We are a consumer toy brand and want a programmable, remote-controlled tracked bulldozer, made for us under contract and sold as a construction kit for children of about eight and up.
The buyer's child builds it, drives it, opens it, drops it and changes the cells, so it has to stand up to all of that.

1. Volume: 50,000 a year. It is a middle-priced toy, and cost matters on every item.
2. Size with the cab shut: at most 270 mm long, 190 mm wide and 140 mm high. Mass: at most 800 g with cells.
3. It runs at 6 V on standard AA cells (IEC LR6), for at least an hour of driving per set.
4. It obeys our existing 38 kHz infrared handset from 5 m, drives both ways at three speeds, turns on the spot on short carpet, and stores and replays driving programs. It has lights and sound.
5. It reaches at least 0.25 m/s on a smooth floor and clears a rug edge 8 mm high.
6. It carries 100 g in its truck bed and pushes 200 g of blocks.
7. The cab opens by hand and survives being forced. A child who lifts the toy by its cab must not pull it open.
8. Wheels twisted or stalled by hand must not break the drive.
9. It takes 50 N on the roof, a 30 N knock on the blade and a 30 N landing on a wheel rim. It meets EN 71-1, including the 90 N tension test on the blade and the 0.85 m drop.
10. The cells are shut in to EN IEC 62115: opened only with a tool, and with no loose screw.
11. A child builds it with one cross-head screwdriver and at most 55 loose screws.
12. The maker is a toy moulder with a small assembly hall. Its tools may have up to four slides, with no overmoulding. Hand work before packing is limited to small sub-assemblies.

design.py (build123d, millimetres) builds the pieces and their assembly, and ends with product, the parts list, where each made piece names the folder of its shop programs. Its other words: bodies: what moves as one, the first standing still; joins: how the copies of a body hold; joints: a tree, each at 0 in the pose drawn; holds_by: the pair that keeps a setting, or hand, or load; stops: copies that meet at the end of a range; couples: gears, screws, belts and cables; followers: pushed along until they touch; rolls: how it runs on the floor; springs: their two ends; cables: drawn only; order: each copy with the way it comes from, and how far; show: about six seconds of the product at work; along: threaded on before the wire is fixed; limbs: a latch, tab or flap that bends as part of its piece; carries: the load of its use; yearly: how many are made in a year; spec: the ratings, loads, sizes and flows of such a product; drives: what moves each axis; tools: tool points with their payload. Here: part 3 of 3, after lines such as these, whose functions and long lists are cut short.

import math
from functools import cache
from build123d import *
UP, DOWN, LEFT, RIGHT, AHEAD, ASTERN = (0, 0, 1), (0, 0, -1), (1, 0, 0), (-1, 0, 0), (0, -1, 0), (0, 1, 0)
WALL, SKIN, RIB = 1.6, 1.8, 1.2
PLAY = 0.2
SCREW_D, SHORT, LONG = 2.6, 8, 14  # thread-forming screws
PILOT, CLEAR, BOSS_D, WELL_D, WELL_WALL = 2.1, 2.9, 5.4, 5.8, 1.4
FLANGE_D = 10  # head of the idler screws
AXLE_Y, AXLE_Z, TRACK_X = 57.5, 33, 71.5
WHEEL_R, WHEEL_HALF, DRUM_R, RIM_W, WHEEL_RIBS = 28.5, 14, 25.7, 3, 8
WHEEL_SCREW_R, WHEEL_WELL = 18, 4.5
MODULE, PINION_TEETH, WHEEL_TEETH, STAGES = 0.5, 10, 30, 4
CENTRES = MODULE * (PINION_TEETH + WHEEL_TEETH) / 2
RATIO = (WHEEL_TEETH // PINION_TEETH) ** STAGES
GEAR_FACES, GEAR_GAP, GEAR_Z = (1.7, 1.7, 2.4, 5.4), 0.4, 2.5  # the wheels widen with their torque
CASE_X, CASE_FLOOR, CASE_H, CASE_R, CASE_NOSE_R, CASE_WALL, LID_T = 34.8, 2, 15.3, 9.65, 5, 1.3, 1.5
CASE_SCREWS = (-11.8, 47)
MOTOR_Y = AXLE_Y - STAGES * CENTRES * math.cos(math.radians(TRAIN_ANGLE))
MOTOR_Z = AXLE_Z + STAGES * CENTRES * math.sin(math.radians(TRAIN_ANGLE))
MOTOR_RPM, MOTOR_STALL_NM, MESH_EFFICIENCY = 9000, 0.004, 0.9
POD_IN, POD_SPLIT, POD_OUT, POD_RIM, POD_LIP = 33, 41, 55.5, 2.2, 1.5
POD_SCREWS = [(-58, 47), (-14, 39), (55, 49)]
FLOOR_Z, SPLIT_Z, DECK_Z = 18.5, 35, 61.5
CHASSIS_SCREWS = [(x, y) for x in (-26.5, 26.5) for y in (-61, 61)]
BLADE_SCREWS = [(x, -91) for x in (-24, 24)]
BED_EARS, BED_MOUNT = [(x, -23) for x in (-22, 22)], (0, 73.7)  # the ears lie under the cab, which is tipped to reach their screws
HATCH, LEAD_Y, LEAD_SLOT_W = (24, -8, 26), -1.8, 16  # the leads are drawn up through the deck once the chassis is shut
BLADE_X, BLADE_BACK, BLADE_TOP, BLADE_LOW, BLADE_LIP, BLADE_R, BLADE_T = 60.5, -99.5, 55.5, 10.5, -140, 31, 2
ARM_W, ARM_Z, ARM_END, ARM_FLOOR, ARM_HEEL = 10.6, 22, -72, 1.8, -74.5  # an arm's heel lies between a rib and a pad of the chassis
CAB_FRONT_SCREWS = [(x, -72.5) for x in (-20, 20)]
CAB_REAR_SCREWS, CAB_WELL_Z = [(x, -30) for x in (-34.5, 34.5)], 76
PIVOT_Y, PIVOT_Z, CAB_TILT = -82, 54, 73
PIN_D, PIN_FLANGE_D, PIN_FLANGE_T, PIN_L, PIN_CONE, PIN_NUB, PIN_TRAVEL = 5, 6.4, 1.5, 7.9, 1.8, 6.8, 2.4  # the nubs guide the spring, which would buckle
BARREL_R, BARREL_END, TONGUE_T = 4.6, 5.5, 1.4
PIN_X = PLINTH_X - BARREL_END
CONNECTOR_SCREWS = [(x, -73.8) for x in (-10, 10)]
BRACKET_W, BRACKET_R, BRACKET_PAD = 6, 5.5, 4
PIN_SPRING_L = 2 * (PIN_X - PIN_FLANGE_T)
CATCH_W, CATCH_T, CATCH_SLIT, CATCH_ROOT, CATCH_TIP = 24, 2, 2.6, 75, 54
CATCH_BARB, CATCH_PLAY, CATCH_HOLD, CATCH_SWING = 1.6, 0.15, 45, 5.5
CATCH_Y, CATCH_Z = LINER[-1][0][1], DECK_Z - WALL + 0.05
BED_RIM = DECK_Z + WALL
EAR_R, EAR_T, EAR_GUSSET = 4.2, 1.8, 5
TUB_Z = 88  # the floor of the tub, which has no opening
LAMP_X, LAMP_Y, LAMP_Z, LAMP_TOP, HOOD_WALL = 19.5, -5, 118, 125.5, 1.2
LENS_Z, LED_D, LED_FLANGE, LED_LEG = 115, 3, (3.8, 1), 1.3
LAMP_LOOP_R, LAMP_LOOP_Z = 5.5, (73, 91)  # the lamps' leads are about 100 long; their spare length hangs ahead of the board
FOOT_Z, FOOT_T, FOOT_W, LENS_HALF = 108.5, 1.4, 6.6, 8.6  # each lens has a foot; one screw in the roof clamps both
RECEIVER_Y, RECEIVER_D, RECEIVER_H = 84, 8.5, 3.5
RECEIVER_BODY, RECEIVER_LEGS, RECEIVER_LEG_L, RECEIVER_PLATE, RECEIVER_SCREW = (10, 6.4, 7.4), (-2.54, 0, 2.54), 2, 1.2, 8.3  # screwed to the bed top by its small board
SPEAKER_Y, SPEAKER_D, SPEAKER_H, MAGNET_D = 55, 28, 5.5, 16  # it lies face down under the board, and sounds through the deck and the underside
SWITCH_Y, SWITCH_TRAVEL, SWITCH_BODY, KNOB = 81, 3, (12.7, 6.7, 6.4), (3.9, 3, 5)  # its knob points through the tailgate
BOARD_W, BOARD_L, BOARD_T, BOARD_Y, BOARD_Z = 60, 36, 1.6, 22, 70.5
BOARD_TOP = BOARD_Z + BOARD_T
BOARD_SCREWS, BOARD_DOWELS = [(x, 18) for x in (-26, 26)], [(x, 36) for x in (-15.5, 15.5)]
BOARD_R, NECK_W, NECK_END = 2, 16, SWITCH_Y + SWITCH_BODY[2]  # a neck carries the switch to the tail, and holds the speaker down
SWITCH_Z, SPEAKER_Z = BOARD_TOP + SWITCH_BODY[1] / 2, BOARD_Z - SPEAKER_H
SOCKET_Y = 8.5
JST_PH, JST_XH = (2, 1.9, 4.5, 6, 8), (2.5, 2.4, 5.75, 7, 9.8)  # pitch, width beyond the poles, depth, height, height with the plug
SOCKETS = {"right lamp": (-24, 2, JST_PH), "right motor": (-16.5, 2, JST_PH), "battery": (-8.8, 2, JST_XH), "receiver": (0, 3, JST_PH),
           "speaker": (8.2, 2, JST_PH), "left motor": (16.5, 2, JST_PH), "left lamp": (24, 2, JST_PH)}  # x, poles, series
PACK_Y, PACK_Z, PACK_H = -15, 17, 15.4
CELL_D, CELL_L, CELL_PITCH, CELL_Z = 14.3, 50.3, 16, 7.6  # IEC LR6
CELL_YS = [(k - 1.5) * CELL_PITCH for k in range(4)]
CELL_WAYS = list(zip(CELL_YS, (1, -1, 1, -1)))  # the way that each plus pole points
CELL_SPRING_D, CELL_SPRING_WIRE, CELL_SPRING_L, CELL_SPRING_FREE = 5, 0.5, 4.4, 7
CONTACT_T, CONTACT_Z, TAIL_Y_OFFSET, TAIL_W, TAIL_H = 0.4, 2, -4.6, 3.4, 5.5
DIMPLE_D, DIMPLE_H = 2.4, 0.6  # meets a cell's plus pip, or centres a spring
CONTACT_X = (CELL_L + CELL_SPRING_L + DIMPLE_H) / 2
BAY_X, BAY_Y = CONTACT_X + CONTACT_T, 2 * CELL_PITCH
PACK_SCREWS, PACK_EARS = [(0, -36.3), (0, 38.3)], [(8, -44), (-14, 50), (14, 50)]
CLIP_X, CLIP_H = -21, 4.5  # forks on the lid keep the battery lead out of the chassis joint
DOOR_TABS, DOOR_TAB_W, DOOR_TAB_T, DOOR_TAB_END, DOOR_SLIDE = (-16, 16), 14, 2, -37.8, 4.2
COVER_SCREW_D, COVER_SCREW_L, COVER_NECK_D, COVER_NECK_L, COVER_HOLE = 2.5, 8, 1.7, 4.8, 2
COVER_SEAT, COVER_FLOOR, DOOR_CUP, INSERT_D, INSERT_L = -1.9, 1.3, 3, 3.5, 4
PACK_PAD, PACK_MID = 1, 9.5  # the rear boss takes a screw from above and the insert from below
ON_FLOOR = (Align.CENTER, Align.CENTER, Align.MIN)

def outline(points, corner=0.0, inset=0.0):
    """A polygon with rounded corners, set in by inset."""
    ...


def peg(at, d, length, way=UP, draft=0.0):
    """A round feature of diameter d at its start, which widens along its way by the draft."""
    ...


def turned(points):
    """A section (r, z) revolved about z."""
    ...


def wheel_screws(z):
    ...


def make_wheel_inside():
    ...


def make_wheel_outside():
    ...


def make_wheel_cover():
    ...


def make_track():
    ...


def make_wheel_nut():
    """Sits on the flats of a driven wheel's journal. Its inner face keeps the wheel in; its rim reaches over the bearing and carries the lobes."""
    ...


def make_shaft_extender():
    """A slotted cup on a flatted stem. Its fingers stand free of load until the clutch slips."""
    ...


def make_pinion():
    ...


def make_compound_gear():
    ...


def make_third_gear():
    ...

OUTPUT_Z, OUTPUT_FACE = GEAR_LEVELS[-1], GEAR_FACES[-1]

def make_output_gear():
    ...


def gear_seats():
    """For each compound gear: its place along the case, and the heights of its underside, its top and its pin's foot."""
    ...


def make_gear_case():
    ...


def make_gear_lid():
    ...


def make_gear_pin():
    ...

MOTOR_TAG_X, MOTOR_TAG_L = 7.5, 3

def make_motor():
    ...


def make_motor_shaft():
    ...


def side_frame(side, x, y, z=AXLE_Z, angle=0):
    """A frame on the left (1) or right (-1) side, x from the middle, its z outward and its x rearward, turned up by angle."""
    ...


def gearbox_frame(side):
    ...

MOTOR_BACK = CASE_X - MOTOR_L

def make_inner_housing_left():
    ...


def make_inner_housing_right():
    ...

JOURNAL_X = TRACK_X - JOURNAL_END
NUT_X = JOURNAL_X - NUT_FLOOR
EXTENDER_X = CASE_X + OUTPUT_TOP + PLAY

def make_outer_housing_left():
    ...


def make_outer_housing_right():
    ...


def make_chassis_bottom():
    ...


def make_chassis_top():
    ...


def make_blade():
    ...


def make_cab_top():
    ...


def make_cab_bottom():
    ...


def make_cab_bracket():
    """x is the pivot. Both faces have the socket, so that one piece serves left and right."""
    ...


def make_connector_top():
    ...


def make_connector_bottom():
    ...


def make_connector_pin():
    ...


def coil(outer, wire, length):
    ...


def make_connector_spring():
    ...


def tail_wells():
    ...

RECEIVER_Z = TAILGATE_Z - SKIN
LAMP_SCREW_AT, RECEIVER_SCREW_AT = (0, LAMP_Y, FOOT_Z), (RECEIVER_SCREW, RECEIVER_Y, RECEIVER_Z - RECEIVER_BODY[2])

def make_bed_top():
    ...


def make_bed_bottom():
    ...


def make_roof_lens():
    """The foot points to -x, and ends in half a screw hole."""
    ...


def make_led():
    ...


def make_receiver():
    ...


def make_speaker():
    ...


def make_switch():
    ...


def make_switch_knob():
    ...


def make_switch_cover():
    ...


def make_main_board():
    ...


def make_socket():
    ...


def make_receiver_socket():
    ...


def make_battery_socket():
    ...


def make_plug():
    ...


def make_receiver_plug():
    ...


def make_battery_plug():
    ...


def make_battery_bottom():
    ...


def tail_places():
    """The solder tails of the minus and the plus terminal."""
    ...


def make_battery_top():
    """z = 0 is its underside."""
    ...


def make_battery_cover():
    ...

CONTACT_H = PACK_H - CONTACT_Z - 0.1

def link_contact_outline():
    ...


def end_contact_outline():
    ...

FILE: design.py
CONTACT_CORNER, TAIL_HOLE, TAIL_HOLE_D = 0.3, (TAIL_Y_OFFSET, CONTACT_H + TAIL_H - TAIL_W / 2), 1.2


DIMPLE_Y = CELL_Z - CONTACT_Z
LINK_DIMPLES, END_DIMPLES = [(hand * CELL_PITCH / 2, DIMPLE_Y) for hand in (-1, 1)], [(0, DIMPLE_Y)]


def dimples(places, z):
    return [peg((x, y, z + DIMPLE_H), DIMPLE_D, DIMPLE_H, DOWN, 45) for x, y in places]


def make_link_contact():
    with BuildPart() as part:
        extrude(outline(link_contact_outline(), CONTACT_CORNER), CONTACT_T, dir=UP)
        add(dimples(LINK_DIMPLES, CONTACT_T))
        add(dimples(LINK_DIMPLES, 0), mode=Mode.SUBTRACT)
    return part.part


def make_end_contact():
    with BuildPart() as part:
        extrude(outline(end_contact_outline(), CONTACT_CORNER), CONTACT_T, dir=UP)
        add(dimples(END_DIMPLES, CONTACT_T))
        add([*dimples(END_DIMPLES, 0), peg((*TAIL_HOLE, 0), TAIL_HOLE_D, CONTACT_T)], mode=Mode.SUBTRACT)
    return part.part


def make_cell_spring():
    return coil(CELL_SPRING_D, CELL_SPRING_WIRE, CELL_SPRING_L)


def make_cell():
    with BuildPart() as part:
        Cylinder(CELL_D / 2, CELL_L - 1.2, align=ON_FLOOR)
        chamfer(part.edges().filter_by(GeomType.CIRCLE), 0.45)
        Cylinder(2.55, CELL_L, align=ON_FLOOR)
    return part.part


# ================================================================ screws
def tapping_screw(length, flange=0):
    with BuildPart() as part:
        add(turned([(0, -length), (0.25, -length), (SCREW_D / 2, 2.1 - length), (SCREW_D / 2, 0), (2.45, 0), (2.45, 1.25), (1.65, 2.15), (0, 2.15)]))
        if flange:
            Cylinder(flange / 2, 0.8, align=ON_FLOOR)
        with Locations((0, 0, 1)):
            Box(2.6, 0.6, 2, align=ON_FLOOR, mode=Mode.SUBTRACT)
            Box(0.6, 2.6, 2, align=ON_FLOOR, mode=Mode.SUBTRACT)
    return part.part


def make_short_screw():
    return tapping_screw(SHORT)


def make_long_screw():
    return tapping_screw(LONG)


def make_flanged_screw():
    return tapping_screw(SHORT, FLANGE_D)


def make_cover_screw():
    r, neck = COVER_SCREW_D / 2, COVER_NECK_D / 2
    with BuildPart() as part:
        add(turned([(0, -COVER_SCREW_L), (r - 0.3, -COVER_SCREW_L), (r, 0.3 - COVER_SCREW_L), (r, -COVER_NECK_L), (neck, -COVER_NECK_L), (neck, 0), (2.5, 0), (2.5, 0.95), (1.45, 2.1), (0, 2.1)]))
        with Locations((0, 0, 1)):
            Box(2.6, 0.6, 2, align=ON_FLOOR, mode=Mode.SUBTRACT)
            Box(0.6, 2.6, 2, align=ON_FLOOR, mode=Mode.SUBTRACT)
    return part.part


def make_insert():
    with BuildPart() as part:
        with BuildSketch():
            Circle(INSERT_D / 2)
            Circle(COVER_SCREW_D / 2, mode=Mode.SUBTRACT)
        extrude(amount=-INSERT_L)
    return part.part


# ================================================================ assembly
def toward(at, way):
    """A place whose z points that way."""
    return Plane(at, z_dir=way).location


SIDES = (1, -1)
WHEELS = [side_frame(side, TRACK_X, y) for y in (AXLE_Y, -AXLE_Y) for side in SIDES]  # left and right drive wheel, left and right idler
GEARBOXES = [gearbox_frame(side) for side in SIDES]
MOTORS = [side_frame(side, CASE_X, MOTOR_Y, MOTOR_Z) for side in SIDES]
PACK = Pos(0, PACK_Y, PACK_Z)
LAMPS = [Pos(side * LAMP_X, LAMP_Y, LENS_Z) * Rot(Z=turn) for side, turn in zip(SIDES, (0, 180))]
SWITCH = Plane((0, SWITCH_Y, SWITCH_Z), x_dir=LEFT, z_dir=ASTERN).location
TWO_POLE = [x for x, poles, series in SOCKETS.values() if (poles, series) == (2, JST_PH)]


def contact_place(side, y):
    """Against the left (1) or right (-1) wall of the bay, dimples inward."""
    return PACK * Plane((side * BAY_X, y, CONTACT_Z), x_dir=(0, -side, 0), z_dir=(-side, 0, 0)).location


SHORT_SCREWS = {
    **{f"wheel {k + 1}": [wheel * toward(at, DOWN) for at in wheel_screws(-WHEEL_WELL - WELL_WALL)] for k, wheel in enumerate(WHEELS)},
    **{f"nut {k + 1}": [side_frame(-side, -NUT_X, AXLE_Y)] for k, side in enumerate(SIDES)},
    **{f"gearbox {k + 1}": [box * Pos(u, 0, CASE_H + LID_T) for u in CASE_SCREWS] for k, box in enumerate(GEARBOXES)},
    **{f"housing {k + 1}": [side_frame(-side, WELL_WALL - POD_SPLIT, y, z) for y, z in POD_SCREWS] for k, side in enumerate(SIDES)},
    "connector": [Pos(x, y, PIVOT_Z + TONGUE_T) for x, y in CONNECTOR_SCREWS],
    "cab": [toward((x, y, CAB_WELL_Z - WELL_WALL), DOWN) for x, y in CAB_REAR_SCREWS],
    "lamps": [toward(LAMP_SCREW_AT, DOWN) * Pos(Z=FOOT_T)],
    "receiver": [toward(RECEIVER_SCREW_AT, DOWN) * Pos(Z=RECEIVER_PLATE)],
    "bed ears": [Pos(x, y, BED_RIM + EAR_T) for x, y in BED_EARS],
    "tail": [toward((x, y, z - WELL_WALL), DOWN) for x, y, z in tail_wells()],
    "deck": [Pos(*BED_MOUNT, BED_RIM)],
    "board": [Pos(x, y, BOARD_TOP) for x, y in BOARD_SCREWS],
    "pack": [PACK * Pos(x, y, PACK_H + WALL + PACK_PAD) for x, y in PACK_SCREWS],
    "pack ears": [PACK * Pos(x, y, PACK_H + WALL) for x, y in PACK_EARS],
}

if __name__ == "__main__":
    wheel_inside, wheel_outside, wheel_cover, track = make_wheel_inside(), make_wheel_outside(), make_wheel_cover(), make_track()
    wheel_nut, shaft_extender = make_wheel_nut(), make_shaft_extender()
    output_gear, third_gear, compound_gear, pinion = make_output_gear(), make_third_gear(), make_compound_gear(), make_pinion()
    gear_case, gear_lid, gear_pin, motor, motor_shaft = make_gear_case(), make_gear_lid(), make_gear_pin(), make_motor(), make_motor_shaft()
    cab_bracket, connector_pin, roof_lens, led = make_cab_bracket(), make_connector_pin(), make_roof_lens(), make_led()
    link_contact, end_contact, cell_spring, cell = make_link_contact(), make_end_contact(), make_cell_spring(), make_cell()
    short_screw, long_screw, flanged_screw, two_pole_socket, two_pole_plug = make_short_screw(), make_long_screw(), make_flanged_screw(), make_socket(), make_plug()
    assembly = Compound(children=[
        Location() * make_chassis_bottom(),  # Chassis bottom-1
        Location() * make_chassis_top(),  # Chassis top-1
        Location() * make_blade(),  # Blade-1
        Location() * make_inner_housing_left(),  # Inner housing left-1
        Location() * make_inner_housing_right(),  # Inner housing right-1
        Location() * make_outer_housing_left(),  # Outer housing left-1
        Location() * make_outer_housing_right(),  # Outer housing right-1
        *[box * gear_case for box in GEARBOXES],  # Gear case
        *[box * Pos(Z=CASE_H) * gear_lid for box in GEARBOXES],  # Gear lid
        *[place * motor for place in MOTORS],  # Motor
        *[place * motor_shaft for place in MOTORS],  # Motor shaft
        *[box * Pos(STAGES * CENTRES, 0, GEAR_Z - PLAY) * pinion for box in GEARBOXES],  # Pinion
        *[box * Pos(u, 0, z) * compound_gear for box in GEARBOXES for u, z, *_ in gear_seats()[:2]],  # Compound gear
        *[box * Pos(u, 0, z) * third_gear for box in GEARBOXES for u, z, *_ in gear_seats()[2:]],  # Third gear
        *[box * Pos(u, 0, foot) * gear_pin for box in GEARBOXES for u, *_, foot in gear_seats()],  # Gear pin
        *[side_frame(side, CASE_X + OUTPUT_Z, AXLE_Y) * output_gear for side in SIDES],  # Output gear
        *[side_frame(side, EXTENDER_X, AXLE_Y) * shaft_extender for side in SIDES],  # Shaft extender
        *[side_frame(side, NUT_X, AXLE_Y) * wheel_nut for side in SIDES],  # Wheel nut
        *[wheel * wheel_inside for wheel in WHEELS],  # Wheel inside
        *[wheel * wheel_outside for wheel in WHEELS],  # Wheel outside
        *[wheel * wheel_cover for wheel in WHEELS],  # Wheel cover
        *[side_frame(side, TRACK_X, 0) * track for side in SIDES],  # Track
        Location() * make_cab_top(),  # Cab top-1
        Location() * make_cab_bottom(),  # Cab bottom-1
        *[Pos(x, PIVOT_Y, PIVOT_Z) * cab_bracket for x, _ in CAB_FRONT_SCREWS],  # Cab bracket
        Pos(0, PIVOT_Y, PIVOT_Z) * make_connector_bottom(),  # Connector bottom-1
        Pos(0, PIVOT_Y, PIVOT_Z) * make_connector_top(),  # Connector top-1
        *[side_frame(side, PIN_X, PIVOT_Y, PIVOT_Z) * connector_pin for side in SIDES],  # Connector pin
        side_frame(1, -PIN_SPRING_L / 2, PIVOT_Y, PIVOT_Z) * make_connector_spring(),  # Connector spring-1
        Location() * make_bed_top(),  # Bed top-1
        Location() * make_bed_bottom(),  # Bed bottom-1
        *[lamp * roof_lens for lamp in LAMPS],  # Roof lens
        *[lamp * led for lamp in LAMPS],  # LED
        Pos(0, RECEIVER_Y, RECEIVER_Z) * make_receiver(),  # Receiver-1
        toward((0, SPEAKER_Y, SPEAKER_Z), DOWN) * make_speaker(),  # Speaker-1
        Pos(0, BOARD_Y, BOARD_Z) * make_main_board(),  # Main board-1
        SWITCH * make_switch(),  # Switch-1
        SWITCH * Pos(X=SWITCH_TRAVEL / 2) * make_switch_knob(),  # Switch knob-1
        SWITCH * Pos(SWITCH_TRAVEL / 2, 0, SWITCH_BODY[2] + 0.05) * make_switch_cover(),  # Switch cover-1
        *[Pos(x, SOCKET_Y, BOARD_TOP) * two_pole_socket for x in TWO_POLE],  # Socket
        *[Pos(x, SOCKET_Y, BOARD_TOP) * two_pole_plug for x in TWO_POLE],  # Plug
        Pos(SOCKETS["receiver"][0], SOCKET_Y, BOARD_TOP) * make_receiver_socket(),  # Receiver socket-1
        Pos(SOCKETS["receiver"][0], SOCKET_Y, BOARD_TOP) * make_receiver_plug(),  # Receiver plug-1
        Pos(SOCKETS["battery"][0], SOCKET_Y, BOARD_TOP) * make_battery_socket(),  # Battery socket-1
        Pos(SOCKETS["battery"][0], SOCKET_Y, BOARD_TOP) * make_battery_plug(),  # Battery plug-1
        PACK * make_battery_bottom(),  # Battery bottom-1
        PACK * Pos(Z=PACK_H) * make_battery_top(),  # Battery top-1
        PACK * make_battery_cover(),  # Battery cover-1
        PACK * toward((*PACK_SCREWS[1], DOOR_CUP), DOWN) * make_insert(),  # Insert-1
        PACK * toward((*PACK_SCREWS[1], COVER_SEAT), DOWN) * make_cover_screw(),  # Cover screw-1
        *[contact_place(side, y) * link_contact for side, y in ((1, -CELL_PITCH), (-1, 0), (1, CELL_PITCH))],  # Link contact
        *[contact_place(-1, y) * end_contact for y in (CELL_YS[0], CELL_YS[-1])],  # End contact
        *[PACK * toward((-way * CONTACT_X, y, CELL_Z), (way, 0, 0)) * cell_spring for y, way in CELL_WAYS],  # Cell spring
        *[PACK * toward((way * (CELL_SPRING_L - CONTACT_X), y, CELL_Z), (way, 0, 0)) * cell for y, way in CELL_WAYS],  # Cell
        *[place * short_screw for places in SHORT_SCREWS.values() for place in places],  # Short screw
        *[toward((x, y, SPLIT_Z - WELL_WALL), DOWN) * long_screw for x, y in CHASSIS_SCREWS],  # Long screw
        *[toward((x, y, DECK_Z - BRACKET_PAD), DOWN) * long_screw for x, y in CAB_FRONT_SCREWS],  # Long screw
        *[toward((x, y, ARM_Z - WELL_WALL), DOWN) * long_screw for x, y in BLADE_SCREWS],  # Long screw
        *[side_frame(-side, -JOURNAL_X, -AXLE_Y) * flanged_screw for side in SIDES],  # Flanged screw
    ])


# ================================================================ product
RED, BLACK, GREY, WHITE = "#dc1219 plastic", "#232224 plastic", "#b9bcc0 plastic", "white plastic"
HANDS = [("left", 1, 1), ("right", 2, -1)]  # name, number of the copy, side
GEAR_NAMES = ("first gear", "second gear", "third gear")
WHEEL_STALL_NM = MOTOR_STALL_NM * RATIO * MESH_EFFICIENCY**STAGES
ALL_SOCKETS = ["Battery socket-1", "Receiver socket-1", *(f"Socket-{n + 1}" for n in range(len(TWO_POLE)))]
ALL_PLUGS = ["Battery plug-1", "Receiver plug-1", *(f"Plug-{n + 1}" for n in range(len(TWO_POLE)))]


def copies(name, *numbers):
    return [f"{name}-{n}" for n in numbers]


def screws(use):
    uses = [key for key, places in SHORT_SCREWS.items() for _ in places]
    return [f"Short screw-{n + 1}" for n, key in enumerate(uses) if key == use]


def made(name, material, finish, **more):
    return {name: {"folder": name.lower().replace(" ", "_"), "material": material, "finish": finish, **more}}

def put(names, way=None, travel=30, **more):
    return {"put": [names] if isinstance(names, str) else names, **({"from": way, "travel": travel} if way else {}), **more}


def wheel_copies(n):
    return [f"Wheel inside-{n}", f"Wheel outside-{n}", f"Wheel cover-{n}", *screws(f"wheel {n}")]


def gear_copies(n):
    return [*copies("Compound gear", 2 * n - 1, 2 * n), f"Third gear-{n}"]


def wheel_group(n, out, inward):
    inside, outside, cover, *fixing = wheel_copies(n)
    return {"group": f"wheel {n}", "steps": [put(inside), put(outside, out), put(cover, out), put(fixing, inward)]}


def drive_groups(hand, n, side):
    out, inward = (side, 0, 0), (-side, 0, 0)
    return [
        {"group": f"{hand} gearmotor", "steps": [
            put(f"Gear case-{n}"), put([f"Motor-{n}", f"Motor shaft-{n}"], inward), put(f"Pinion-{n}", out), put(copies("Gear pin", 3 * n - 2, 3 * n - 1, 3 * n), out),
            *(put(gear, out) for gear in gear_copies(n)), put(f"Output gear-{n}", out), put(f"Gear lid-{n}", out), put(screws(f"gearbox {n}"), out)]},
        wheel_group(n, out, inward), wheel_group(n + 2, out, inward),
        {"group": f"{hand} wheel carrier", "steps": [
            put(f"Outer housing {hand}-1"), put(f"@wheel {n + 2}", out), put(f"Flanged screw-{n}", inward), put(f"@wheel {n}", out),
            put(f"Wheel nut-{n}", inward), put(screws(f"nut {n}"), inward)]},
        # The extender goes into the output gear in full view. The nut needs no clocking: lobes that land on the fingers click home at the first turn.
        {"group": f"{hand} drive", "steps": [
            put(f"Inner housing {hand}-1"), put(f"@{hand} gearmotor", out, 45), put(f"Shaft extender-{n}", out), put(f"@{hand} wheel carrier", out), put(screws(f"housing {n}"), inward, 40)]},
    ]


def shaft_at(side, u, z):
    return tuple((gearbox_frame(side) * Pos(u, 0, z)).position)


def pole_x(name, pole):
    x, poles, (pitch, *_) = SOCKETS[name]
    return x + (pole - (poles - 1) / 2) * pitch


def wire(colour, name, pole, *way):
    """One core from its plug on the board through the given points, each with the direction there."""
    start = (pole_x(name, pole), SOCKET_Y, BOARD_TOP + SOCKETS[name][2][-1])
    return {"d": 1, "finish": f"{colour} plastic", "through": [["frame", start, UP], *(["frame", at, direction] for at, direction in way)]}


def down_to_chassis(name, x):
    """Over the front edge of the board and down through the slot in the bed and the hatch in the deck."""
    return [(((SOCKETS[name][0] + x) / 2 + x / 5, 3.3, BOARD_TOP + 15), (x - SOCKETS[name][0], -10, 0)), ((x, LEAD_Y, BOARD_TOP + 4), DOWN), ((x, LEAD_Y, DECK_Z - 3), DOWN)]


def motor_wires(hand, side):
    tag = MOTOR_BACK - MOTOR_TAG_L
    front = [((side * 2.2, MOTOR_Y - MOTOR_TAG_X - 4.6, MOTOR_Z), ASTERN), ((side * tag, MOTOR_Y - MOTOR_TAG_X, MOTOR_Z), (side, 0, 0))]
    rear = [((side * 3, MOTOR_Y - 6, MOTOR_Z + 7), ASTERN), ((side * 2.2, MOTOR_Y + MOTOR_TAG_X - 4.6, MOTOR_Z + 2), (0, 1, -0.7)), ((side * tag, MOTOR_Y + MOTOR_TAG_X, MOTOR_Z), (side, 0, 0))]
    return [wire("red", f"{hand} motor", side < 0, *down_to_chassis(f"{hand} motor", side * 3.5), *front), wire("blue", f"{hand} motor", side > 0, *down_to_chassis(f"{hand} motor", side * 5.8), *rear)]


def battery_wire(colour, pole, tail, x):
    y, z = PACK_Y + tail[1], PACK_Z + CONTACT_Z + TAIL_HOLE[1]
    bend = ((x - 5, (2 * y + LEAD_Y) / 3, z + 6), (-1, (y - LEAD_Y) / 16, -0.9))
    return wire(colour, "battery", pole, *down_to_chassis("battery", x), bend, ((CLIP_X + 4, y, z), RIGHT), ((tail[0] + CONTACT_T / 2, y, z), RIGHT))


def lamp_wire(colour, name, pole, leg, r):
    """Up from the plug, down ahead of the board, round a bend of radius r and up to the LED's leg."""
    x, (low, high), y = pole_x(name, pole), LAMP_LOOP_Z, SOCKET_Y - 2 * LAMP_LOOP_R
    loop = [((x, SOCKET_Y - LAMP_LOOP_R, high + LAMP_LOOP_R), AHEAD), ((x, y, high), DOWN), ((x, y, low), DOWN), ((x, y - r, low - r), AHEAD), ((x, y - 2 * r, low), UP)]
    return wire(colour, name, pole, *loop, ((leg, y - 2 * r, high), UP), ((leg, LAMP_Y, LENS_Z - 4), UP))


def lamp_wires(hand, side):
    """With a loop, so that the bed top can be plugged in before it is set down. Black goes to the cathode, which lies outboard in both lamps."""
    return [lamp_wire("white", f"{hand} lamp", 0, side * (LAMP_X - LED_LEG), LAMP_LOOP_R), lamp_wire("black", f"{hand} lamp", 1, side * (LAMP_X + LED_LEG), LAMP_LOOP_R - 0.7)]


def under_tub(name, pole, x):
    """Back over the board, under the floor of the tub."""
    start = pole_x(name, pole)
    return [(((2 * start + x) / 3, SOCKET_Y + 5, BOARD_TOP + 13), (x - start, 14, 0)), ((x, BOARD_Y + 6, BOARD_TOP + 9.5), ASTERN)]


def speaker_wire(pole, x):
    tag = SPEAKER_Y + (2 * pole - 1) * 2
    return wire("yellow", "speaker", pole, *under_tub("speaker", pole, x), ((x, tag - 7, BOARD_TOP + 5), (0, 1, -0.7)), ((x, tag, SPEAKER_Z + 2.6), DOWN))


def receiver_wire(colour, pole):
    leg, end = RECEIVER_LEGS[pole], RECEIVER_SCREW_AT[2] - RECEIVER_PLATE - RECEIVER_LEG_L
    return wire(colour, "receiver", pole, *under_tub("receiver", pole, leg), ((leg - 16, SPEAKER_Y - 3, BOARD_TOP + 6), ASTERN), ((leg, RECEIVER_Y - 7, BOARD_TOP + 10), ASTERN), ((leg, RECEIVER_Y, end), UP))


product = {
    "name": "Programmable tracked toy bulldozer",
    "yearly": 50000,
    "pieces": {
        **made("Chassis bottom", "ABS", RED), **made("Chassis top", "ABS", RED), **made("Blade", "ABS", BLACK),
        **made("Inner housing left", "ABS", BLACK), **made("Inner housing right", "ABS", BLACK), **made("Outer housing left", "ABS", BLACK), **made("Outer housing right", "ABS", BLACK),
        **made("Gear case", "ABS", GREY), **made("Gear lid", "ABS", GREY),
        **made("Pinion", "PA6", WHITE), **made("Compound gear", "acetal (POM)", WHITE), **made("Third gear", "acetal (POM)", WHITE), **made("Output gear", "acetal (POM)", WHITE),
        **made("Shaft extender", "acetal (POM)", WHITE), **made("Wheel nut", "PA6", WHITE),
        **made("Wheel inside", "ABS", RED), **made("Wheel outside", "ABS", RED), **made("Wheel cover", "ABS", GREY), **made("Track", "TPE", "black rubber"),
        **made("Cab top", "ABS", RED), **made("Cab bottom", "ABS", BLACK), **made("Cab bracket", "ABS", BLACK),
        **made("Connector bottom", "ABS", BLACK), **made("Connector top", "ABS", BLACK), **made("Connector pin", "acetal (POM)", WHITE), **made("Connector spring", "spring steel", "steel"),
        **made("Bed top", "ABS", BLACK), **made("Bed bottom", "ABS", BLACK), **made("Roof lens", "PC", "frosted white"), **made("Switch cover", "ABS", RED), **made("Main board", "FR4", "green"),
        **made("Battery bottom", "ABS", BLACK), **made("Battery top", "ABS", BLACK), **made("Battery cover", "ABS", BLACK),
        **made("Link contact", "steel DC01", "nickel"), **made("End contact", "steel DC01", "nickel"), **made("Cell spring", "spring steel", "nickel"),
        "Motor": {"bought": "brushed DC motor 130, 6 V 1 A stall, 9000 rpm, knurled shaft, with suppression capacitor", "finish": "zinc steel", "material": "steel", "grams": 17},
        "Motor shaft": {"bought": "brushed DC motor 130, 6 V 1 A stall, 9000 rpm, knurled shaft, with suppression capacitor", "finish": "steel", "material": "steel", "grams": 0.9},
        "Gear pin": {"bought": "ISO2338 2x12"},
        "LED": {"bought": "LED 3", "finish": "white light"},
        "Receiver": {"bought": "infrared receiver 38 kHz 3.3 V in a clear cap, on its board", "finish": "clear", "material": "PC", "grams": 1},
        "Speaker": {"bought": "speaker 28 mm 8 ohm 0.5 W", "finish": "zinc steel", "material": "steel", "grams": 6},
        "Switch": {"bought": "right-angle slide switch SS12D06 SPDT 3 A with detent", "finish": "zinc steel", "material": "steel", "grams": 1.2},
        "Switch knob": {"bought": "right-angle slide switch SS12D06 SPDT 3 A with detent", "finish": "black plastic", "material": "PA6", "grams": 0.2},
        "Socket": {"bought": "JST B2B-PH-K socket 2 A", "finish": WHITE, "material": "PA6", "grams": 0.15},
        "Plug": {"bought": "JST PHR-2 plug 2 A", "finish": WHITE, "material": "PA6", "grams": 0.15},
        "Receiver socket": {"bought": "JST B3B-PH-K socket 2 A", "finish": WHITE, "material": "PA6", "grams": 0.2},
        "Receiver plug": {"bought": "JST PHR-3 plug 2 A", "finish": WHITE, "material": "PA6", "grams": 0.2},
        "Battery socket": {"bought": "JST B2B-XH-A socket 3 A", "finish": WHITE, "material": "PA6", "grams": 0.25},
        "Battery plug": {"bought": "JST XHP-2 plug 3 A", "finish": WHITE, "material": "PA6", "grams": 0.25},
        "Cell": {"bought": "CELL AA", "grams": 23},
        "Short screw": {"bought": "TAPPING 2.6x8"},
        "Long screw": {"bought": "TAPPING 2.6x14"},
        "Flanged screw": {"bought": "flanged thread-forming screw 2.6x8, flange 10", "finish": "zinc steel", "material": "steel", "grams": 0.9,
                          "threads": [{"male": True, "d": SCREW_D, "pitch": -1.17, "from": [0, 0, 0], "to": [0, 0, -SHORT]}]},
        "Cover screw": {"bought": "captive pan head screw M2.5x8 with a waisted shank, cross recess", "finish": "zinc steel", "material": "steel", "grams": 0.45,
                        "threads": [{"male": True, "d": COVER_SCREW_D, "pitch": 0.45, "from": [0, 0, -COVER_NECK_L], "to": [0, 0, -COVER_SCREW_L]}]},
        "Insert": {"bought": "INSERT M2.5x4"},
    },
    "bodies": {
        "frame": ["Chassis bottom-1"],
        **{f"{hand} drive wheel": [*wheel_copies(n), f"Wheel nut-{n}", *screws(f"nut {n}"), f"Shaft extender-{n}", f"Output gear-{n}"] for hand, n, _ in HANDS},
        **{f"{hand} idler wheel": [*wheel_copies(n + 2), f"Flanged screw-{n}"] for hand, n, _ in HANDS},
        **{f"{hand} {gear}": [copy] for hand, n, _ in HANDS for gear, copy in zip(GEAR_NAMES, gear_copies(n))},
        **{f"{hand} rotor": [f"Motor shaft-{n}", f"Pinion-{n}"] for hand, n, _ in HANDS},
        **{f"{hand} pin": [f"Connector pin-{n}"] for hand, n, _ in HANDS},
        "cab": ["Cab top-1", "Cab bottom-1", *copies("Cab bracket", 1, 2), *screws("cab"), *copies("Long screw", 5, 6)],
        "switch slider": ["Switch knob-1", "Switch cover-1"],
    },
    "joins": [
        *([f"Pinion-{n}", f"Motor shaft-{n}", "press"] for _, n, _ in HANDS),
        *([f"LED-{n}", f"Roof lens-{n}", "glue"] for _, n, _ in HANDS),  # a drop of hot melt: a press fit would craze the polycarbonate
        ["Insert-1", "Battery bottom-1", "press"],
        *([copy, "Main board-1", "solder"] for copy in ["Switch-1", *ALL_SOCKETS]),
        *([*pair, "press"] for pair in zip(ALL_PLUGS, ALL_SOCKETS)),  # the plugs hold by their friction locks and pull out by hand
        *([f"Cell spring-{n + 1}", contact, "solder"] for n, contact in enumerate(["End contact-1", *copies("Link contact", 1, 2, 3)])),
    ],
    "joints": [
        *({"name": f"{hand} drive", "type": "hinge", "on": "frame", "moves": f"{hand} drive wheel", "at": (side * TRACK_X, AXLE_Y, AXLE_Z), "axis": LEFT} for hand, _, side in HANDS),
        *({"name": f"{hand} idler", "type": "hinge", "on": "frame", "moves": f"{hand} idler wheel", "at": (side * TRACK_X, -AXLE_Y, AXLE_Z), "axis": LEFT} for hand, _, side in HANDS),
        *({"name": f"{hand} {gear}", "type": "hinge", "on": "frame", "moves": f"{hand} {gear}", "at": shaft_at(side, *seat[:2]), "axis": LEFT} for hand, _, side in HANDS for gear, seat in zip(GEAR_NAMES, gear_seats())),
        *({"name": f"{hand} rotor", "type": "hinge", "on": "frame", "moves": f"{hand} rotor", "at": (side * CASE_X, MOTOR_Y, MOTOR_Z), "axis": LEFT} for hand, _, side in HANDS),
        *({"name": f"{hand} pin", "type": "slide", "on": "frame", "moves": f"{hand} pin", "at": (side * PIN_X, PIVOT_Y, PIVOT_Z), "axis": (-side, 0, 0), "range": [0, PIN_TRAVEL]} for hand, _, side in HANDS),
        # Shut, the cab is held by its catch; open, it lies past centre on its stop by its own weight.
        {"name": "cab tilt", "type": "hinge", "on": "frame", "moves": "cab", "at": (0, PIVOT_Y, PIVOT_Z), "axis": LEFT, "range": [0, CAB_TILT], "holds_by": ["Cab bottom-1", "Chassis top-1"]},
        {"name": "switch", "type": "slide", "on": "frame", "moves": "switch slider", "at": (0, NECK_END, SWITCH_Z), "axis": RIGHT, "range": [0, SWITCH_TRAVEL], "holds_by": ["Switch knob-1", "Switch-1"]},
    ],
    "limbs": [{"name": "cab catch", "of": "Cab bottom-1", "box": [(-CATCH_W / 2 - 0.5, CATCH_Y - 2.8, CATCH_TIP - 0.5), (CATCH_W / 2 + 0.5, CATCH_Y + CATCH_BARB + 0.5, CATCH_ROOT - 0.5)],
               "at": (0, CATCH_Y - 1.2, CATCH_ROOT), "axis": RIGHT, "range": [0, CATCH_SWING]}],
    "followers": [{"joint": "cab catch", "between": ["cab catch", "Chassis top-1"], "toward": -1}],  # its own ramps bend it as the cab is pulled open or pushed shut
    "stops": [
        {"joint": "cab tilt", "at": 0, "between": ["Cab bottom-1", "Chassis top-1"]},
        {"joint": "cab tilt", "at": CAB_TILT, "between": ["Cab top-1", "Chassis top-1"]},
        *({"joint": f"{hand} pin", "at": at, "between": [f"Connector pin-{n}", "Connector bottom-1"]} for hand, n, _ in HANDS for at in (0, PIN_TRAVEL)),
        *({"joint": "switch", "at": at, "between": ["Switch knob-1", "Switch-1"]} for at in (0, SWITCH_TRAVEL)),
    ],
    "couples": [
        *({"follows": f"{hand} {follower}", "drive": f"{hand} {driver}", "ratio": -WHEEL_TEETH / PINION_TEETH, "between": [small, large]} for hand, n, _ in HANDS for follower, driver, small, large in (
            ("third gear", "drive", gear_copies(n)[2], f"Output gear-{n}"),
            ("second gear", "third gear", gear_copies(n)[1], gear_copies(n)[2]),
            ("first gear", "second gear", gear_copies(n)[0], gear_copies(n)[1]),
            ("rotor", "first gear", f"Pinion-{n}", gear_copies(n)[0]))),
        *({"follows": f"{hand} idler", "drive": f"{hand} drive", "between": [f"Wheel {half}-{n + 2}", f"Wheel {half}-{n}"], "belt": f"Track-{n}"} for hand, n, _ in HANDS for half in ("outside", "inside")),
    ],
    "drives": [{"joint": f"{hand} drive", "by": [f"Motor-{n}", f"Motor shaft-{n}"], "rated": round(WHEEL_STALL_NM / 3, 3), "peak": round(WHEEL_STALL_NM, 2), "speed": round(6 * MOTOR_RPM / RATIO), "brake": False} for hand, n, _ in HANDS],
    "rolls": {"along": AHEAD, "wheels": [[f"{hand} drive", f"Wheel outside-{n}"] for hand, n, _ in HANDS]},
    "springs": [{"copy": "Connector spring-1", "from": ["right pin", (-PIN_SPRING_L / 2, PIVOT_Y, PIVOT_Z)], "to": ["left pin", (PIN_SPRING_L / 2, PIVOT_Y, PIVOT_Z)]}],
    "tools": [{"on": "Bed top-1", "at": (0, 48, TUB_Z), "payload_kg": 0.1}],
    "carries": [{"on": ["Bed top-1"], "newtons": 1}, {"on": ["Blade-1"], "newtons": 1, "way": ASTERN}],  # 100 g carried; 200 g pushed over a smooth floor
    # Rail VBAT: four AA cells, 6 V, 2.4 A with both motors stalled; battery lead, resettable fuse, MOSFET against reversed cells, slide switch (it cuts everything).
    #   Left and right motor: one H-bridge each of AO3400A and AO3401A MOSFETs (4 A), by the red and blue motor leads. No brakes or encoders.
    #   Each bridge has a resettable fuse of its own, which holds 0.35 A (the rated torque) and trips at 0.7 A: a stall cuts it off within seconds.
    #   Speaker: transistor Q1, 0.25 A, by the yellow lead. Roof lamps: transistor Q2 and a resistor each, 15 mA, by the white and black leads.
    # Rail +3V3: low-dropout regulator on the board, which holds down to 3.4 V of VBAT, 15 mA; microcontroller, and the infrared receiver by its three-core lead.
    "cables": [
        *(core for hand, _, side in HANDS for core in motor_wires(hand, side) + lamp_wires(hand, side)),
        battery_wire("red", 0, tail_places()[1], -1.1), battery_wire("black", 1, tail_places()[0], 1.1),
        speaker_wire(0, 10), speaker_wire(1, 11.5), receiver_wire("orange", 0), receiver_wire("black", 1), receiver_wire("red", 2),
    ],
    "order": [
        *(group for hand in HANDS for group in drive_groups(*hand)),
        *({"group": f"contact {n + 1}", "steps": [put(contact), put(f"Cell spring-{n + 1}", (way, 0, 0), 10)]}
          for n, (contact, (_, way)) in enumerate(zip(["End contact-1", *copies("Link contact", 1, 2, 3)], CELL_WAYS))),
        {"group": "battery pack", "steps": [put("Battery bottom-1"), put("Insert-1", DOWN), *(put(f"@contact {n}", UP) for n in range(1, 5)), put("End contact-2", UP), put("Battery top-1", UP), put(screws("pack"), UP)]},
        {"group": "board", "steps": [put("Main board-1"), put(["Switch-1", "Switch knob-1"], UP), put(ALL_SOCKETS, UP), put("Switch cover-1", ASTERN)]},
        *({"group": f"{hand} lamp", "steps": [put(f"Roof lens-{n}"), put(f"LED-{n}", DOWN)]} for hand, n, _ in HANDS),
        {"group": "bed top", "steps": [put("Bed top-1"), put("@left lamp", DOWN, 70), put("@right lamp", DOWN, 70), put("Receiver-1", DOWN, 50), put(screws("lamps") + screws("receiver"), DOWN, 60)]},
        {"group": "sprung pins", "steps": [put("Connector spring-1"), put("Connector pin-1", LEFT, 10), put("Connector pin-2", RIGHT, 10)]},
        {"group": "upper chassis", "steps": [put("Chassis top-1"), put("Connector bottom-1", UP), put("@sprung pins", UP), put("Connector top-1", UP), put(screws("connector"), UP)]},
        {"group": "cab", "steps": [put("Cab top-1"), put("Cab bottom-1", DOWN, 60), put(screws("cab"), DOWN), put(copies("Cab bracket", 1, 2), DOWN), put(copies("Long screw", 5, 6), DOWN)]},
        put("Chassis bottom-1"), put("@battery pack", UP), put(screws("pack ears"), UP), put("@left drive", UP, 50), put("@right drive", UP, 50),
        put("@upper chassis", UP, 50), put(copies("Long screw", 1, 2, 3, 4), DOWN, 40),  # the leads lie inside until now, and are then drawn up through the hatch
        put("Bed bottom-1", UP), put(screws("deck"), UP), put("Speaker-1", UP), put("@board", UP), put(screws("board"), UP),
        put(ALL_PLUGS, UP), put("@bed top", UP, 70), put(screws("bed ears"), UP, 70), put(screws("tail"), DOWN),
        put("@cab", UP, 80, aside={"Connector pin-1": (-PIN_TRAVEL, 0, 0), "Connector pin-2": (PIN_TRAVEL, 0, 0)}),
        put("Blade-1", AHEAD, 40), put(copies("Long screw", 7, 8), DOWN), put("Track-1", LEFT, 35), put("Track-2", RIGHT, 35),
        put(copies("Cell", 1, 2, 3, 4), DOWN), put("Battery cover-1", path=[(0, DOOR_SLIDE, 0), (0, 0, -20)]),
        put("Cover screw-1", DOWN),  # it forms its way through the cover once, and stays in it from then on
    ],
    "show": [
        {"light": True, "seconds": 0.5},
        {"move": {"roll": 220}, "seconds": 2},
        {"move": {"roll": 0}, "seconds": 1.5},
        {"move": {"cab tilt": CAB_TILT}, "seconds": 1},
        {"move": {"cab tilt": 0}, "seconds": 1},
        {"move": {"switch": SWITCH_TRAVEL}, "seconds": 0.3},  # off
        {"light": False, "seconds": 0.3},
    ],
    "spec": {
        "size": [170, 230, 120],
        "grams": 615,
        "volts": 6,
        "loads": [
            {"on": "Blade-1", "newtons": 30, "way": ASTERN, "at": (0, BLADE_LIP, BLADE_LOW + 1)},  # a knock against a wall
            *({"on": "Blade-1", "newtons": 90, "way": way, "at": (0, BLADE_LIP + 2, BLADE_LOW + 1)} for way in (UP, DOWN)),  # the tension test of EN 71-1
            {"on": "Bed top-1", "newtons": 50, "way": DOWN, "at": (0, 5, 117)},  # a child leans on it
            {"on": "Cab top-1", "newtons": 50, "way": DOWN, "at": (0, -32, 119)},
            {"on": "Wheel outside-3", "newtons": 30, "way": UP, "at": (TRACK_X + WHEEL_HALF - 2, -AXLE_Y, AXLE_Z - WHEEL_R)},  # it lands on a rim
        ],
    },
}
